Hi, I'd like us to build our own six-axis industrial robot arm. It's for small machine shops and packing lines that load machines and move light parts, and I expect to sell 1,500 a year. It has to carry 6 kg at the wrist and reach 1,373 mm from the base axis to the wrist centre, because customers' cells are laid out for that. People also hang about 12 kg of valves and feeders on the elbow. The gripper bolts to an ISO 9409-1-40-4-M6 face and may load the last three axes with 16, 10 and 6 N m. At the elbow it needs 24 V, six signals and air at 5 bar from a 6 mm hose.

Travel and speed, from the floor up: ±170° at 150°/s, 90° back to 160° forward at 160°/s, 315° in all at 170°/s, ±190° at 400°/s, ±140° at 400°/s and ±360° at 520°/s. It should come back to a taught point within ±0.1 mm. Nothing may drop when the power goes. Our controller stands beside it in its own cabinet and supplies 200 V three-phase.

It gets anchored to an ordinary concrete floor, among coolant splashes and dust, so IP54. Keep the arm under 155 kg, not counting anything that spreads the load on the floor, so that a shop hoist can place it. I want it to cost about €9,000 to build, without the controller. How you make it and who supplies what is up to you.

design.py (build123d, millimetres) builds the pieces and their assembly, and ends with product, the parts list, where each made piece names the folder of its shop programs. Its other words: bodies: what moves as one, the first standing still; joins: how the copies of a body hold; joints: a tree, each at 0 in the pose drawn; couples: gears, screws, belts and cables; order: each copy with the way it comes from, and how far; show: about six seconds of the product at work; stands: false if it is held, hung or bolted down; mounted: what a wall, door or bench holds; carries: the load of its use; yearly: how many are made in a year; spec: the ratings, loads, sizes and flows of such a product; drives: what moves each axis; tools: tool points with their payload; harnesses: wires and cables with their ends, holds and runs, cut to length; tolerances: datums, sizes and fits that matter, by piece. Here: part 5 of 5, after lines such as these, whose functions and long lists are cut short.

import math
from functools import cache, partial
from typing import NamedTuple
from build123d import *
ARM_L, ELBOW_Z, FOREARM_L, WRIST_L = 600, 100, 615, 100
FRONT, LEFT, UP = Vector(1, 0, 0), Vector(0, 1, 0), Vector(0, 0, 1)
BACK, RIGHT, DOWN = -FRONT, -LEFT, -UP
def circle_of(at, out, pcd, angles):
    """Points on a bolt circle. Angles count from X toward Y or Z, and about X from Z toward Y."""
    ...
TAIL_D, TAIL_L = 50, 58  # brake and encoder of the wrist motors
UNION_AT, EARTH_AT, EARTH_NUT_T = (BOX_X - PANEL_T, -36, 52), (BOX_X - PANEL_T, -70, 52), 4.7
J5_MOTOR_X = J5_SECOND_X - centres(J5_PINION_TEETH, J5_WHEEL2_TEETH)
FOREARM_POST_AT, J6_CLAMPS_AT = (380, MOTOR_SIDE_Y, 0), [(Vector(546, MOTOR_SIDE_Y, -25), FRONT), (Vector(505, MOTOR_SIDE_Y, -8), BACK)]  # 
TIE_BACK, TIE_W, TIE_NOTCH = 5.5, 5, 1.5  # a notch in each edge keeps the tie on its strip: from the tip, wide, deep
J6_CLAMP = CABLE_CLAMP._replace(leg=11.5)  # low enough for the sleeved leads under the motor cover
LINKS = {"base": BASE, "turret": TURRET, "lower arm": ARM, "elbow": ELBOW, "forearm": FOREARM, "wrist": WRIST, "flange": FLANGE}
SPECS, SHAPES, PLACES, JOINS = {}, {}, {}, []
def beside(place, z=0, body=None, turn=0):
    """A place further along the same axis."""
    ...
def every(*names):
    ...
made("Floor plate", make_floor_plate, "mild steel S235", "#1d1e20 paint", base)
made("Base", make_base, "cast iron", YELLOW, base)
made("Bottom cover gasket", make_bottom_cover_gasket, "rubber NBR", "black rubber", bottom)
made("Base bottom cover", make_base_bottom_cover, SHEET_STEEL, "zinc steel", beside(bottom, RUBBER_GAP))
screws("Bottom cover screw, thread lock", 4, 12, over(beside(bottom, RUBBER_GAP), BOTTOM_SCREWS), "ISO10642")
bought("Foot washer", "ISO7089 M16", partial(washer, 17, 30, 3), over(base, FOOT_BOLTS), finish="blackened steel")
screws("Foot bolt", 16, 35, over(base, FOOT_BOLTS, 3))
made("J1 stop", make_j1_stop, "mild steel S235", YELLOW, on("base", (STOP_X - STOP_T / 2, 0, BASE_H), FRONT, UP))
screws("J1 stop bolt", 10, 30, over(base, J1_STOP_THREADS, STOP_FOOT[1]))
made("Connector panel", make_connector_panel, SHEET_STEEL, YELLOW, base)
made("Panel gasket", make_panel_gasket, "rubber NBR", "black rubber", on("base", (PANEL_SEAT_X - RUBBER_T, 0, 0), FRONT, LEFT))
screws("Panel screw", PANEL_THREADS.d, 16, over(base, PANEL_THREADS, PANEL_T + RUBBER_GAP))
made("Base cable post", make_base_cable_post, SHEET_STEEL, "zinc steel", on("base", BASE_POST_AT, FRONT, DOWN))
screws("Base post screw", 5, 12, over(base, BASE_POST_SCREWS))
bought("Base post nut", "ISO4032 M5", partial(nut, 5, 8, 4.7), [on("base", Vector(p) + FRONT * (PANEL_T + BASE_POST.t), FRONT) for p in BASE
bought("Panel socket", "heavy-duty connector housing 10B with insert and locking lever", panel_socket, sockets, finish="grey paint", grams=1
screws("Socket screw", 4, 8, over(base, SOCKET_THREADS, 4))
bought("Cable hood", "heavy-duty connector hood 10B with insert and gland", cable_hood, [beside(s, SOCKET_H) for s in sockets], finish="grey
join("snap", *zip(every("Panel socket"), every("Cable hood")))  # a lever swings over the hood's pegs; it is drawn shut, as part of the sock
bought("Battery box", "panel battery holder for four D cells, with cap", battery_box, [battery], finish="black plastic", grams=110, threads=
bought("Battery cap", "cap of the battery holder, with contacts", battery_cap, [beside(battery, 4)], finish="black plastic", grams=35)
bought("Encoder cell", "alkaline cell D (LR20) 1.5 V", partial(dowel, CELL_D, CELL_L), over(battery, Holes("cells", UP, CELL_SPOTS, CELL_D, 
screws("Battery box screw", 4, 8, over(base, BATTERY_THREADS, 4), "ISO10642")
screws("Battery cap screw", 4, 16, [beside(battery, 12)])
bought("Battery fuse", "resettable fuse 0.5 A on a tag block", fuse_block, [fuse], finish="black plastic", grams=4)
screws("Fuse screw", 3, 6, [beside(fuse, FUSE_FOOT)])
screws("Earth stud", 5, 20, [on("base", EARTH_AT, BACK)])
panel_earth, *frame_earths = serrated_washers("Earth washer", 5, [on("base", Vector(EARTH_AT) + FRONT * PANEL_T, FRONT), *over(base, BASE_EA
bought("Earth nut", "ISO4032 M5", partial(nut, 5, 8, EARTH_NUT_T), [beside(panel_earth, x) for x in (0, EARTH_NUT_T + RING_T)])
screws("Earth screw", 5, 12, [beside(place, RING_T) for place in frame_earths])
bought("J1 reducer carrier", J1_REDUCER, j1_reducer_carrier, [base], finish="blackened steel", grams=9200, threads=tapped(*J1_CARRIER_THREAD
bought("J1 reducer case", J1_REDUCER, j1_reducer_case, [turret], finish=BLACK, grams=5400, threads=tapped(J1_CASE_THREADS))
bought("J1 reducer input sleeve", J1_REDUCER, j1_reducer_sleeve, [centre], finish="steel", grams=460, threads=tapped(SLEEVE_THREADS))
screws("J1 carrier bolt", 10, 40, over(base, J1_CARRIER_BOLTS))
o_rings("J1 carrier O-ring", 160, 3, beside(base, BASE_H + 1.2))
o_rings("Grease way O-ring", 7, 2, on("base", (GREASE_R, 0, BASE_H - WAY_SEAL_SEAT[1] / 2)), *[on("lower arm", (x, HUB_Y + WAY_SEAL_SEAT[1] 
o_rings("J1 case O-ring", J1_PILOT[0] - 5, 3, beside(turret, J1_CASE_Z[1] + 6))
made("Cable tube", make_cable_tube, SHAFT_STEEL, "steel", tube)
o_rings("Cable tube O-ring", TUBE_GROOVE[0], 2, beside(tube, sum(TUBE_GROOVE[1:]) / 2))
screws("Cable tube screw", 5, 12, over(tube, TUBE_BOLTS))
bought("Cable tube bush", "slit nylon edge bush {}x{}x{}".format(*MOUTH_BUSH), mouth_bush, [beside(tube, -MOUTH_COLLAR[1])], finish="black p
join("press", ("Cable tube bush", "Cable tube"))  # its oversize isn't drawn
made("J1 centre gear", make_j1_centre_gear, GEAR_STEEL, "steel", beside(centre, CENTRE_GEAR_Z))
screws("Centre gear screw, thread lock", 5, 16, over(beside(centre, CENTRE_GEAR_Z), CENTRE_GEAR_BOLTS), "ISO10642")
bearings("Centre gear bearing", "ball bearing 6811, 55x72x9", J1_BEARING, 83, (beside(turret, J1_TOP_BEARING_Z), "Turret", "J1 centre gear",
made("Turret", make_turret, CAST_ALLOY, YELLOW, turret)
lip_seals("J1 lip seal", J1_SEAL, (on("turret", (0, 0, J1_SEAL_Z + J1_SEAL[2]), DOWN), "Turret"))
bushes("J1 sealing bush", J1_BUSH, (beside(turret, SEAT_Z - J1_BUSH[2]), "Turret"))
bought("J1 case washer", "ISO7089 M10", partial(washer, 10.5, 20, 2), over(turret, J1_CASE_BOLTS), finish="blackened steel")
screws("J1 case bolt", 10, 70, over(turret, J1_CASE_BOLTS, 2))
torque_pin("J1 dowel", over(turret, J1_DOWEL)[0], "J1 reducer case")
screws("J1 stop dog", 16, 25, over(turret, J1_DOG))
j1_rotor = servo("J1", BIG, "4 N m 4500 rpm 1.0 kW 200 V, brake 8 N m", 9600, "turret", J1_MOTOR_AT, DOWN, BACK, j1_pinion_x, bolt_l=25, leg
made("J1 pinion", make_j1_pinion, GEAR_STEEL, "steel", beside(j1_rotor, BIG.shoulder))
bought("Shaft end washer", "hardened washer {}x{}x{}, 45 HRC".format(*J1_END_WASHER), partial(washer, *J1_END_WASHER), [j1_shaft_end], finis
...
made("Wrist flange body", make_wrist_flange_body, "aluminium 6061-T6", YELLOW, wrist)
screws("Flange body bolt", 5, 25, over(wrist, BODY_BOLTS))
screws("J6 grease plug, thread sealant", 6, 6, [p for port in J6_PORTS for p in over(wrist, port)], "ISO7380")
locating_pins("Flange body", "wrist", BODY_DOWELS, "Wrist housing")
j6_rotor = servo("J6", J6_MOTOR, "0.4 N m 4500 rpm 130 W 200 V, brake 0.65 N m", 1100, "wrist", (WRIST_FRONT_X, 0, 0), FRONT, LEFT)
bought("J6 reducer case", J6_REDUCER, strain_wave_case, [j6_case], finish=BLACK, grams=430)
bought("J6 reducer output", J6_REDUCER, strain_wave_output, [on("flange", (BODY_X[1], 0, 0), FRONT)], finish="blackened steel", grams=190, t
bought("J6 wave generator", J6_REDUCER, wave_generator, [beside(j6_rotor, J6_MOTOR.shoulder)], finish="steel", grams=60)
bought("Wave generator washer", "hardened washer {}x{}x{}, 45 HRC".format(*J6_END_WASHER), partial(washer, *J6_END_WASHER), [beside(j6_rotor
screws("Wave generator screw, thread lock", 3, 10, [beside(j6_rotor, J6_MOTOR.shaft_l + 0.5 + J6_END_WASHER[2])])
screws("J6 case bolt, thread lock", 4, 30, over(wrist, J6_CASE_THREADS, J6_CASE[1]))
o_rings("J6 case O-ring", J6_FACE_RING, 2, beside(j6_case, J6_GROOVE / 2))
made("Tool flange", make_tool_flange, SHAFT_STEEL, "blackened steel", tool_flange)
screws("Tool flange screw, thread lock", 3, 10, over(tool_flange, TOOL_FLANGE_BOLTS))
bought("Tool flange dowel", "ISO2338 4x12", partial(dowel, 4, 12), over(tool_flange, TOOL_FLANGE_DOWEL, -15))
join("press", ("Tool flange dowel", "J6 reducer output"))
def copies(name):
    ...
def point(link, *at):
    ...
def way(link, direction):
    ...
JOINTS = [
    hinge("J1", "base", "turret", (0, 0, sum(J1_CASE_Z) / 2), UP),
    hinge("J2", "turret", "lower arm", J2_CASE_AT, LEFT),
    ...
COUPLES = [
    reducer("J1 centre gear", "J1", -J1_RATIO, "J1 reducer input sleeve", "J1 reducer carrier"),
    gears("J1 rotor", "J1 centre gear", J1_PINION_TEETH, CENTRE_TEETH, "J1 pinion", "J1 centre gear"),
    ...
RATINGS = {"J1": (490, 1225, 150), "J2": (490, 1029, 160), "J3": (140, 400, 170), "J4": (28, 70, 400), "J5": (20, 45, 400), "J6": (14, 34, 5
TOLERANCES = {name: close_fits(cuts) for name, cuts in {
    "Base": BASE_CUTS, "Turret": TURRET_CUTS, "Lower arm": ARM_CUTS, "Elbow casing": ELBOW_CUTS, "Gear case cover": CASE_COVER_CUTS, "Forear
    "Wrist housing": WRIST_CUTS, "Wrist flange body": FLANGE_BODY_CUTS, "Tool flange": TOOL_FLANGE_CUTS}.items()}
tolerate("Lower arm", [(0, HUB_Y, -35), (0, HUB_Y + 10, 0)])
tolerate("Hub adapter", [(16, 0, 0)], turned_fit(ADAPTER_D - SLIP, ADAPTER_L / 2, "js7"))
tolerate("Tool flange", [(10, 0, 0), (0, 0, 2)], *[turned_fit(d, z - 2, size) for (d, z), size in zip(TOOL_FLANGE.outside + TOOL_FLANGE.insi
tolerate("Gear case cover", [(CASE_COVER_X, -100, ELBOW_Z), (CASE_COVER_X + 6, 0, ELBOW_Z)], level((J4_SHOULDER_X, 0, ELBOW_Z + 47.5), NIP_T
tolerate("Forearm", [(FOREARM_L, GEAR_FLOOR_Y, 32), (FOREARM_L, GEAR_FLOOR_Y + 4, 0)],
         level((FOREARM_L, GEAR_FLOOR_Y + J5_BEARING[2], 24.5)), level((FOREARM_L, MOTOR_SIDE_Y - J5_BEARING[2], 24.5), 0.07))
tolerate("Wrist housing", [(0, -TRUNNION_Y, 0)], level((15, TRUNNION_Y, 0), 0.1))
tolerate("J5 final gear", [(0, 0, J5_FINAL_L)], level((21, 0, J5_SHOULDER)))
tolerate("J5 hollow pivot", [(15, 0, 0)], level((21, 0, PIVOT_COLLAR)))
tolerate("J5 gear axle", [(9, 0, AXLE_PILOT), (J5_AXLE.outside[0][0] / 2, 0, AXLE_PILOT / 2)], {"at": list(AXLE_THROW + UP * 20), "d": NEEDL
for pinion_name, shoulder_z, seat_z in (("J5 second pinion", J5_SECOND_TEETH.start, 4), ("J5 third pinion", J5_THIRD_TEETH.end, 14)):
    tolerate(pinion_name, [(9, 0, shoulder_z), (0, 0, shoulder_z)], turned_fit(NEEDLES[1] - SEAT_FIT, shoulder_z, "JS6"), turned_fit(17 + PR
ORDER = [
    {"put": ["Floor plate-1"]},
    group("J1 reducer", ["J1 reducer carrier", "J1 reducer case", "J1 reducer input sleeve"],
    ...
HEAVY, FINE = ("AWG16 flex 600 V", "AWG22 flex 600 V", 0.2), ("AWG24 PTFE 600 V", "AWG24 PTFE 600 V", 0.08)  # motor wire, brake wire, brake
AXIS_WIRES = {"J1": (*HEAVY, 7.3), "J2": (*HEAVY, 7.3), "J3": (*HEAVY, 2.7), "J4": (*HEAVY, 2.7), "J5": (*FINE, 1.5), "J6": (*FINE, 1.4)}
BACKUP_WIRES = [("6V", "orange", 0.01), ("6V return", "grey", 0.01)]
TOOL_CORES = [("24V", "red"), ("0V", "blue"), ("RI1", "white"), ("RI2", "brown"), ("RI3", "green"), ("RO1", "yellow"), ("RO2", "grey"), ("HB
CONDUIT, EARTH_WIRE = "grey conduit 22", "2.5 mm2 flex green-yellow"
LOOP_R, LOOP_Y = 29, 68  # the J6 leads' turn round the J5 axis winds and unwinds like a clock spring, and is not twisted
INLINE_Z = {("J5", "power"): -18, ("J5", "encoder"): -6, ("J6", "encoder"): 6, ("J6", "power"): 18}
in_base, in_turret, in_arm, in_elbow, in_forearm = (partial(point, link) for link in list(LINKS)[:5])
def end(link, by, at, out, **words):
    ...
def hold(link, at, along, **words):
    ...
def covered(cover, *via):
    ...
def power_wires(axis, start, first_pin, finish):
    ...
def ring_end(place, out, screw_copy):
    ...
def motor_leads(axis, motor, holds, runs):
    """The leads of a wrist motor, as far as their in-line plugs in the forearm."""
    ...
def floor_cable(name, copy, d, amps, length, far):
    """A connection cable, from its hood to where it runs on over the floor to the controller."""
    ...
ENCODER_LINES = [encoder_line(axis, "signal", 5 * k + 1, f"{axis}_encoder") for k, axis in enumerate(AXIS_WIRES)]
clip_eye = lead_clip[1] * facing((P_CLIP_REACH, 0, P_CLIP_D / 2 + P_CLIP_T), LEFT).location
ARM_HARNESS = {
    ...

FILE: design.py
    "runs": [
        ["power", 135, "base_tie"],
        ["signal", 168, "base_tie"],
        ["cells_plus", 100, in_base(-86, -36, 170), "fuse", 128, in_base(-86, -16, 170), "plus", 86, "base_tie"],
        ["cells_minus", 50, "minus", 72, "base_tie"],
        ["base_earth", 145, in_base(-114, -34, 74), in_base(-85, -14, 70), "base_tie"],
        ["air_in", 165, in_base(-95, -45, 75), "base_tie"],
        # Over J1 the wires and cables lie loose and greased, without sleeve or ties, so that each bends by itself.
        ["base_tie", 470, in_base(28, -11, 52), in_base(76, -6, 74), in_base(70, 0, 118), in_base(23, 0, 160), in_base(2, 0, 205), in_base(0, 0, 250), "J1_bush"],
        covered("grey sleeve", "J1_bush", 62, "turret_tie"),
        covered("grey sleeve", "turret_tie", 135, in_turret(-20, -8, 460), "J1_fork"),
        covered("grey sleeve", "J1_fork", 250, in_turret(-118, -20, 460), in_turret(-124, -40, 395), in_turret(-120, -85, 385), "J1_power"),
        covered("sleeve", "J1_fork", 150, in_turret(-102, -10, 520), in_turret(-72, -28, 550), "J1_encoder"),
        covered("grey sleeve", "turret_tie", 205, in_turret(2, 8, 436), in_turret(40, 14, 424), in_turret(42, -8, 384), "J2_fork"),
        covered("grey sleeve", "J2_fork", 112, in_turret(130, -14, 345), "J2_power"),
        covered("sleeve", "J2_fork", 230, in_turret(116, -45, 364), in_turret(88, -110, 368), in_turret(86, -155, 388), "J2_encoder"),
        covered("grey sleeve", "turret_tie", 260, in_turret(-38, -6, 440), in_turret(-82, -14, 436), in_turret(-88, -2, 385), in_turret(-66, 38, 363), "turret_clamp"),
        covered(CONDUIT, "turret_clamp", 508, in_turret(-50, 130, 358), in_turret(10, 176, 345), in_turret(90, 182, 355), in_turret(145, 178, 400), in_arm(0, 175, 30), in_arm(0, 165, 100),
                "lower_clamp", 148, "arm_fork", 180, "upper_clamp"),
        ["arm_fork", 90, in_arm(16, 152, 340), "arm_earth"],
        covered("grey sleeve", "upper_clamp", 368, in_arm(0, 168, 550), in_arm(5, 176, 650), in_elbow(-36, 150, 108), in_elbow(-30, 95, 120), "grommet"),
        covered("grey sleeve", "grommet", 185, in_elbow(-50, -5, 105), in_elbow(-85, -35, 80), in_elbow(-75, -62, 52), "J3_power"),
        covered("grey sleeve", "grommet", 255, in_elbow(-55, -5, 114), in_elbow(-105, -50, 100), in_elbow(-85, -102, 68), "J3_encoder"),
        covered("sleeve", "grommet", 125, in_elbow(-22, -15, 88), "J4_power"),
        covered("sleeve", "grommet", 125, in_elbow(-42, -15, 92), "J4_encoder"),
        ["grommet", 60, "tool"],
        ["grommet", 84, "air_out"],
        covered("sleeve", "grommet", 80, "elbow_tie", 57, "J4_bush", 306, "forearm_tie"),
        *[["forearm_tie", 62 if kind == "power" else 57, f"{axis}_{kind}"] for axis, kind in INLINE_Z]],
    "wires": [
        *[wire for k, axis in enumerate(AXIS_WIRES) for wire in power_wires(axis, "power", 6 * k + 1, f"{axis}_power")],
        *[wire for supply, _ in ENCODER_LINES for wire in supply],
        ["PE", "power.PE", "base_earth.1", EARTH_WIRE],
        ["PE", "power.41", "arm_earth.1", f"{HEAVY[0]} green-yellow"],
        ["6V cells", "cells_plus.1", "fuse.1", "AWG20 PTFE orange", 0.06],
        ["6V", "fuse.2", "plus.1", "AWG22 PTFE orange", 0.06],
        ["6V return", "cells_minus.1", "minus.1", "AWG22 PTFE grey", 0.06],
        *[[net, f"{splice}.1", f"{axis}_encoder.{pin}", f"AWG26 PTFE {colour}", amps] for axis in AXIS_WIRES for splice, pin, (net, colour, amps) in zip(("plus", "minus"), (6, 7), BACKUP_WIRES)]],
    "cables": [
        *[cable for _, cable in ENCODER_LINES],
        *[{"kind": "grey 4x0.14 robot cable", "d": 3.9, "from": "signal", "to": "tool",
           "cores": [[net, str(n + 31), str(n + 1), colour, 0.5 if n < 2 else 0.1] for n, (net, colour) in enumerate(TOOL_CORES) if n // 4 == half]} for half in (0, 1)],
        {"kind": "grey PU hose 6x4", "d": 6, "from": "air_in", "to": "air_out"}]}

HARNESSES = [
    ARM_HARNESS,
    {"name": "Earth strap", "after": "Earth screw-1", "ends": {"base": ring_end(frame_earths[0], LEFT, "Earth screw-1"), "panel": ring_end(beside(panel_earth, EARTH_NUT_T), UP, "Earth stud-1")},
     "runs": [["base", 130, in_base(-110, -40, 50), in_base(-120, -50, 78), "panel"]], "wires": [["PE", "base.1", "panel.1", EARTH_WIRE]]},
    motor_leads("J5", end("forearm", "lead", (J5_MOTOR_X - TAIL_D / 2, 48, 0), BACK, on="J5 motor-1", row=way("forearm", LEFT), pitch=1.1), {},
                [["motor", 70, in_forearm(428, 66, INLINE_Z["J5", kind]), kind] for kind in ("power", "encoder")]),
    motor_leads("J6", end("wrist", "lead", (0, TAIL_D / 2, 0), LEFT, on="J6 motor-1", row=way("wrist", FRONT), pitch=1.1),
                {"clip": {"by": "J6 lead clip-1", "at": list(clip_eye.position), "along": list(clip_eye.z_axis.direction)},
                 **{name: hold("forearm", at + toe * (J6_CLAMP.toe - TIE_BACK) + LEFT * (J6_CLAMP.leg + 2.7), BACK, tie=f"J6 cable clamp-{k + 1}")
                    for k, (name, (at, toe)) in enumerate(zip(("loop_clamp", "clamp"), J6_CLAMPS_AT))}},
                [covered("sleeve", "motor", 71, point("wrist", -3, 50, -3), point("wrist", 5, 64, 8), "clip",
                         248, *[in_forearm(*p) for p in circle_of((FOREARM_L, LOOP_Y, 0), LEFT, 2 * LOOP_R, range(225, -91, -45))], "loop_clamp", 63, "clamp"),
                 *[["clamp", 102, in_forearm(428, 68, INLINE_Z["J6", kind]), kind] for kind in ("power", "encoder")]]),
    floor_cable("Power cable", 1, 20, 7.3, 270, (-520, 70)),
    floor_cable("Signal cable", 2, 15, 0.5, 335, (-520, 160))]
if __name__ == "__main__":
    assembly = Compound(children=[
        *copies("Floor plate"),  # Floor plate
        *copies("Base"),  # Base
        *copies("Bottom cover gasket"),  # Bottom cover gasket
        *copies("Base bottom cover"),  # Base bottom cover
        *copies("Bottom cover screw, thread lock"),  # Bottom cover screw, thread lock
        *copies("Foot washer"),  # Foot washer
        *copies("Foot bolt"),  # Foot bolt
        *copies("J1 stop"),  # J1 stop
        *copies("J1 stop bolt"),  # J1 stop bolt
        *copies("Connector panel"),  # Connector panel
        *copies("Panel gasket"),  # Panel gasket
        *copies("Panel screw"),  # Panel screw
        *copies("Base cable post"),  # Base cable post
        *copies("Base post screw"),  # Base post screw
        *copies("Base post nut"),  # Base post nut
        *copies("Panel socket"),  # Panel socket
        *copies("Socket screw"),  # Socket screw
        *copies("Cable hood"),  # Cable hood
        *copies("Battery box"),  # Battery box
        *copies("Battery cap"),  # Battery cap
        *copies("Encoder cell"),  # Encoder cell
        *copies("Battery box screw"),  # Battery box screw
        *copies("Battery cap screw"),  # Battery cap screw
        *copies("Battery fuse"),  # Battery fuse
        *copies("Fuse screw"),  # Fuse screw
        *copies("Earth stud"),  # Earth stud
        *copies("Earth nut"),  # Earth nut
        *copies("Earth washer"),  # Earth washer
        *copies("Earth screw"),  # Earth screw
        *copies("J1 reducer carrier"),  # J1 reducer carrier
        *copies("J1 reducer case"),  # J1 reducer case
        *copies("J1 reducer input sleeve"),  # J1 reducer input sleeve
        *copies("J1 carrier bolt"),  # J1 carrier bolt
        *copies("J1 carrier O-ring"),  # J1 carrier O-ring
        *copies("Grease way O-ring"),  # Grease way O-ring
        *copies("J1 case O-ring"),  # J1 case O-ring
        *copies("Cable tube"),  # Cable tube
        *copies("Cable tube O-ring"),  # Cable tube O-ring
        *copies("Cable tube screw"),  # Cable tube screw
        *copies("Cable tube bush"),  # Cable tube bush
        *copies("J1 centre gear"),  # J1 centre gear
        *copies("Centre gear screw, thread lock"),  # Centre gear screw, thread lock
        *copies("Centre gear bearing outer ring"),  # Centre gear bearing outer ring
        *copies("Centre gear bearing inner ring"),  # Centre gear bearing inner ring
        *copies("Turret"),  # Turret
        *copies("J1 lip seal"),  # J1 lip seal
        *copies("J1 sealing bush"),  # J1 sealing bush
        *copies("J1 case washer"),  # J1 case washer
        *copies("J1 case bolt"),  # J1 case bolt
        *copies("J1 dowel"),  # J1 dowel
        *copies("J1 stop dog"),  # J1 stop dog
        *copies("J1 motor"),  # J1 motor
        *copies("J1 motor rotor"),  # J1 motor rotor
        *copies("J1 key"),  # J1 key
        *copies("J1 motor bolt, thread lock"),  # J1 motor bolt, thread lock
        *copies("J1 encoder"),  # J1 encoder
        *copies("J1 power plug"),  # J1 power plug
        *copies("J1 encoder plug"),  # J1 encoder plug
        *copies("J1 motor O-ring"),  # J1 motor O-ring
        *copies("J1 pinion"),  # J1 pinion
        *copies("Shaft end washer"),  # Shaft end washer
        *copies("Shaft end screw, thread lock"),  # Shaft end screw, thread lock
        *copies("Turret cable post"),  # Turret cable post
        *copies("Turret post screw"),  # Turret post screw
        *copies("J2 cable clamp"),  # J2 cable clamp
        *copies("J2 clamp screw"),  # J2 clamp screw
        *copies("J2 motor"),  # J2 motor
        *copies("J2 motor rotor"),  # J2 motor rotor
        *copies("J2 key"),  # J2 key
        *copies("J2 motor bolt, thread lock"),  # J2 motor bolt, thread lock
        *copies("J2 encoder"),  # J2 encoder
        *copies("J2 power plug"),  # J2 power plug
        *copies("J2 encoder plug"),  # J2 encoder plug
        *copies("J2 motor O-ring"),  # J2 motor O-ring
        *copies("J2 reducer case"),  # J2 reducer case
        *copies("J2 reducer carrier"),  # J2 reducer carrier
        *copies("J2 input gear"),  # J2 input gear
        *copies("J2 input gear bolt, thread lock"),  # J2 input gear bolt, thread lock
        *copies("J2 case bolt, thread lock"),  # J2 case bolt, thread lock
        *copies("J2 case O-ring"),  # J2 case O-ring
        *copies("J2 carrier O-ring"),  # J2 carrier O-ring
        *copies("Lower arm"),  # Lower arm
        *copies("Hub adapter"),  # Hub adapter
        *copies("Hub adapter O-ring"),  # Hub adapter O-ring
        *copies("J2 hub washer"),  # J2 hub washer
        *copies("J2 hub bolt"),  # J2 hub bolt
        *copies("J2 stop pin"),  # J2 stop pin
        *copies("J2 stop bolt"),  # J2 stop bolt
        *copies("J2 stop buffer"),  # J2 stop buffer
        *copies("J3 stop pin"),  # J3 stop pin
        *copies("J3 stop bolt"),  # J3 stop bolt
        *copies("J3 stop buffer"),  # J3 stop buffer
        *copies("Conduit clamp"),  # Conduit clamp
        *copies("Conduit clamp screw"),  # Conduit clamp screw
        *copies("Cover pillar"),  # Cover pillar
        *copies("Cover end pillar"),  # Cover end pillar
        *copies("Arm cable cover"),  # Arm cable cover
        *copies("Arm clamp cover"),  # Arm clamp cover
        *copies("Arm cover washer"),  # Arm cover washer
        *copies("Arm cover end washer"),  # Arm cover end washer
        *copies("Arm cover screw"),  # Arm cover screw
        *copies("Arm cover end screw"),  # Arm cover end screw
        *copies("J3 motor"),  # J3 motor
        *copies("J3 motor rotor"),  # J3 motor rotor
        *copies("J3 key"),  # J3 key
        *copies("J3 motor bolt, thread lock"),  # J3 motor bolt, thread lock
        *copies("J3 encoder"),  # J3 encoder
        *copies("J3 power plug"),  # J3 power plug
        *copies("J3 encoder plug"),  # J3 encoder plug
        *copies("Elbow casing"),  # Elbow casing
        *copies("J3 motor gasket"),  # J3 motor gasket
        *copies("J3 reducer case"),  # J3 reducer case
        *copies("J3 reducer carrier"),  # J3 reducer carrier
        *copies("J3 input gear"),  # J3 input gear
        *copies("J3 input gear bolt, thread lock"),  # J3 input gear bolt, thread lock
        *copies("J3 case bolt, thread lock"),  # J3 case bolt, thread lock
        *copies("J3 case O-ring"),  # J3 case O-ring
        *copies("J3 carrier O-ring"),  # J3 carrier O-ring
        *copies("J3 bolt plate"),  # J3 bolt plate
        *copies("J3 hub bolt, thread lock"),  # J3 hub bolt, thread lock
        *copies("J3 dowel"),  # J3 dowel
        *copies("Elbow cable post"),  # Elbow cable post
        *copies("Elbow post screw"),  # Elbow post screw
        *copies("Elbow cable cover"),  # Elbow cable cover
        *copies("Elbow cover washer"),  # Elbow cover washer
        *copies("Elbow cover screw"),  # Elbow cover screw
        *copies("Harness grommet"),  # Harness grommet
        *copies("Air union"),  # Air union
        *copies("Air union nut"),  # Air union nut
        *copies("Tool socket"),  # Tool socket
        *copies("Tool socket nut"),  # Tool socket nut
        *copies("J4 motor"),  # J4 motor
        *copies("J4 motor rotor"),  # J4 motor rotor
        *copies("J4 key"),  # J4 key
        *copies("J4 motor bolt, thread lock"),  # J4 motor bolt, thread lock
        *copies("J4 encoder"),  # J4 encoder
        *copies("J4 power plug"),  # J4 power plug
        *copies("J4 encoder plug"),  # J4 encoder plug
        *copies("J4 motor O-ring"),  # J4 motor O-ring
        *copies("J4 pinion"),  # J4 pinion
        *copies("Draw bolt"),  # Draw bolt
        *copies("Draw bolt washer"),  # Draw bolt washer
        *copies("Draw bolt nut, thread lock"),  # Draw bolt nut, thread lock
        *copies("J4 pinion shaft"),  # J4 pinion shaft
        *copies("J4 second gear"),  # J4 second gear
        *copies("J4 hollow shaft"),  # J4 hollow shaft
        *copies("J4 final gear"),  # J4 final gear
        *copies("J4 bearing nut, thread lock"),  # J4 bearing nut, thread lock
        *copies("J4 bearing outer ring"),  # J4 bearing outer ring
        *copies("J4 bearing inner ring"),  # J4 bearing inner ring
        *copies("J4 bearing retainer"),  # J4 bearing retainer
        *copies("J4 retainer seal washer"),  # J4 retainer seal washer
        *copies("J4 retainer screw, thread lock"),  # J4 retainer screw, thread lock
        *copies("J4 second bearing outer ring"),  # J4 second bearing outer ring
        *copies("J4 second bearing inner ring"),  # J4 second bearing inner ring
        *copies("J4 lip seal"),  # J4 lip seal
        *copies("J4 front lip seal"),  # J4 front lip seal
        *copies("J4 sealing bush"),  # J4 sealing bush
        *copies("Gear case gasket"),  # Gear case gasket
        *copies("Gear case cover"),  # Gear case cover
        *copies("Gear case bolt"),  # Gear case bolt
        *copies("Gear case dowel"),  # Gear case dowel
        *copies("Gear case diamond pin"),  # Gear case diamond pin
        *copies("Grease nipple"),  # Grease nipple
        *copies("Grease plug, thread sealant"),  # Grease plug, thread sealant
        *copies("Forearm"),  # Forearm
        *copies("Forearm O-ring"),  # Forearm O-ring
        *copies("Forearm bolt, thread lock"),  # Forearm bolt, thread lock
        *copies("J5 motor"),  # J5 motor
        *copies("J5 motor rotor"),  # J5 motor rotor
        *copies("J5 key"),  # J5 key
        *copies("J5 motor bolt, thread lock"),  # J5 motor bolt, thread lock
        *copies("Wrist motor gasket"),  # Wrist motor gasket
        *copies("J5 pinion"),  # J5 pinion
        *copies("J5 set screw, thread lock"),  # J5 set screw, thread lock
        *copies("J5 gear axle"),  # J5 gear axle
        *copies("J5 axle screw, thread lock"),  # J5 axle screw, thread lock
        *copies("J5 second pinion"),  # J5 second pinion
        *copies("J5 second gear"),  # J5 second gear
        *copies("J5 third pinion"),  # J5 third pinion
        *copies("J5 third gear"),  # J5 third gear
        *copies("J5 needle bearing"),  # J5 needle bearing
        *copies("J5 axle clip"),  # J5 axle clip
        *copies("J5 final gear"),  # J5 final gear
        *copies("J5 final gear bolt, thread lock"),  # J5 final gear bolt, thread lock
        *copies("Clocking pin"),  # Clocking pin
        *copies("J5 hollow pivot"),  # J5 hollow pivot
        *copies("J5 end play shim"),  # J5 end play shim
        *copies("J5 pivot bolt, thread lock"),  # J5 pivot bolt, thread lock
        *copies("J5 bearing outer ring"),  # J5 bearing outer ring
        *copies("J5 bearing inner ring"),  # J5 bearing inner ring
        *copies("J5 lip seal"),  # J5 lip seal
        *copies("J6 lead clip"),  # J6 lead clip
        *copies("J6 lead clip screw, thread lock"),  # J6 lead clip screw, thread lock
        *copies("Gear cover gasket"),  # Gear cover gasket
        *copies("J5 gear cover"),  # J5 gear cover
        *copies("Gear cover screw"),  # Gear cover screw
        *copies("J5 grease plug, thread sealant"),  # J5 grease plug, thread sealant
        *copies("Motor cover gasket"),  # Motor cover gasket
        *copies("J5 motor cover"),  # J5 motor cover
        *copies("Motor cover bolt"),  # Motor cover bolt
        *copies("Forearm cable post"),  # Forearm cable post
        *copies("J6 cable clamp"),  # J6 cable clamp
        *copies("Cable clamp screw"),  # Cable clamp screw
        *copies("Wrist housing"),  # Wrist housing
        *copies("J5 trunnion O-ring"),  # J5 trunnion O-ring
        *copies("Flange body gasket"),  # Flange body gasket
        *copies("Wrist flange body"),  # Wrist flange body
        *copies("Flange body bolt"),  # Flange body bolt
        *copies("J6 grease plug, thread sealant"),  # J6 grease plug, thread sealant
        *copies("Flange body dowel"),  # Flange body dowel
        *copies("Flange body diamond pin"),  # Flange body diamond pin
        *copies("J6 motor"),  # J6 motor
        *copies("J6 motor rotor"),  # J6 motor rotor
        *copies("J6 key"),  # J6 key
        *copies("J6 motor bolt, thread lock"),  # J6 motor bolt, thread lock
        *copies("J6 reducer case"),  # J6 reducer case
        *copies("J6 reducer output"),  # J6 reducer output
        *copies("J6 wave generator"),  # J6 wave generator
        *copies("Wave generator washer"),  # Wave generator washer
        *copies("Wave generator screw, thread lock"),  # Wave generator screw, thread lock
        *copies("J6 case bolt, thread lock"),  # J6 case bolt, thread lock
        *copies("J6 case O-ring"),  # J6 case O-ring
        *copies("Tool flange"),  # Tool flange
        *copies("Tool flange screw, thread lock"),  # Tool flange screw, thread lock
        *copies("Tool flange dowel"),  # Tool flange dowel
    ])

BODIES = {link: [] for link in LINKS}

for piece_name, piece_places in PLACES.items():
    for copy_name, (body_name, _) in zip(every(piece_name), piece_places):
        BODIES.setdefault(body_name, []).append(copy_name)

product = {
    "name": "Six-axis industrial robot arm",
    "yearly": 1500,
    "pieces": SPECS,
    "bodies": BODIES,
    "joins": JOINS,
    "joints": JOINTS,
    "couples": COUPLES,
    "drives": [{"joint": axis, "by": [f"{axis} motor-1", f"{axis} motor rotor-1"], "rated": rated, "peak": peak, "speed": speed, "brake": True} for axis, (rated, peak, speed) in RATINGS.items()],
    "tools": [{"on": "Tool flange-1", "at": point("flange", WRIST_L, 0, 0), "payload_kg": 6}],
    "carries": [{"on": ["Elbow casing-1"], "newtons": 118}],
    "harnesses": HARNESSES,
    "order": ORDER,
    "show": [
        {"move": {"J1": 36, "J2": 63, "J3": 21, "J4": 0, "J5": 42, "J6": 0}, "seconds": 1.3},
        {"move": {"J1": 36, "J2": 30, "J3": 36, "J4": 0, "J5": -6, "J6": -90}, "seconds": 0.8},
        {"move": {"J1": -30, "J2": 15, "J3": 55, "J4": 190, "J5": 140, "J6": 90}, "seconds": 1.4},
        {"move": {"J1": -75, "J2": 58, "J3": 26, "J4": 0, "J5": 32, "J6": 280}, "seconds": 1.4},
        {"move": {"J1": 0, "J2": 0, "J3": 0, "J4": 0, "J5": 0, "J6": 0}, "seconds": 1.4}],
    "tolerances": TOLERANCES,
    "stands": False,
    "mounted": ["Floor plate-1"],  # by four floor anchors
    "spec": {"grams": 138000 + 112000, "volts": 200, "watts": 1000, "ip": 54,  # the robot and its floor plate
             "flows": [{"of": "air", "bar": 5, "bore": 4, **{port: list(beside(union, 6)[1].position) for port, union in zip(("in", "out"), unions)}}],
             "mates": [["Tool flange-1", "PCD 40"]]},
}
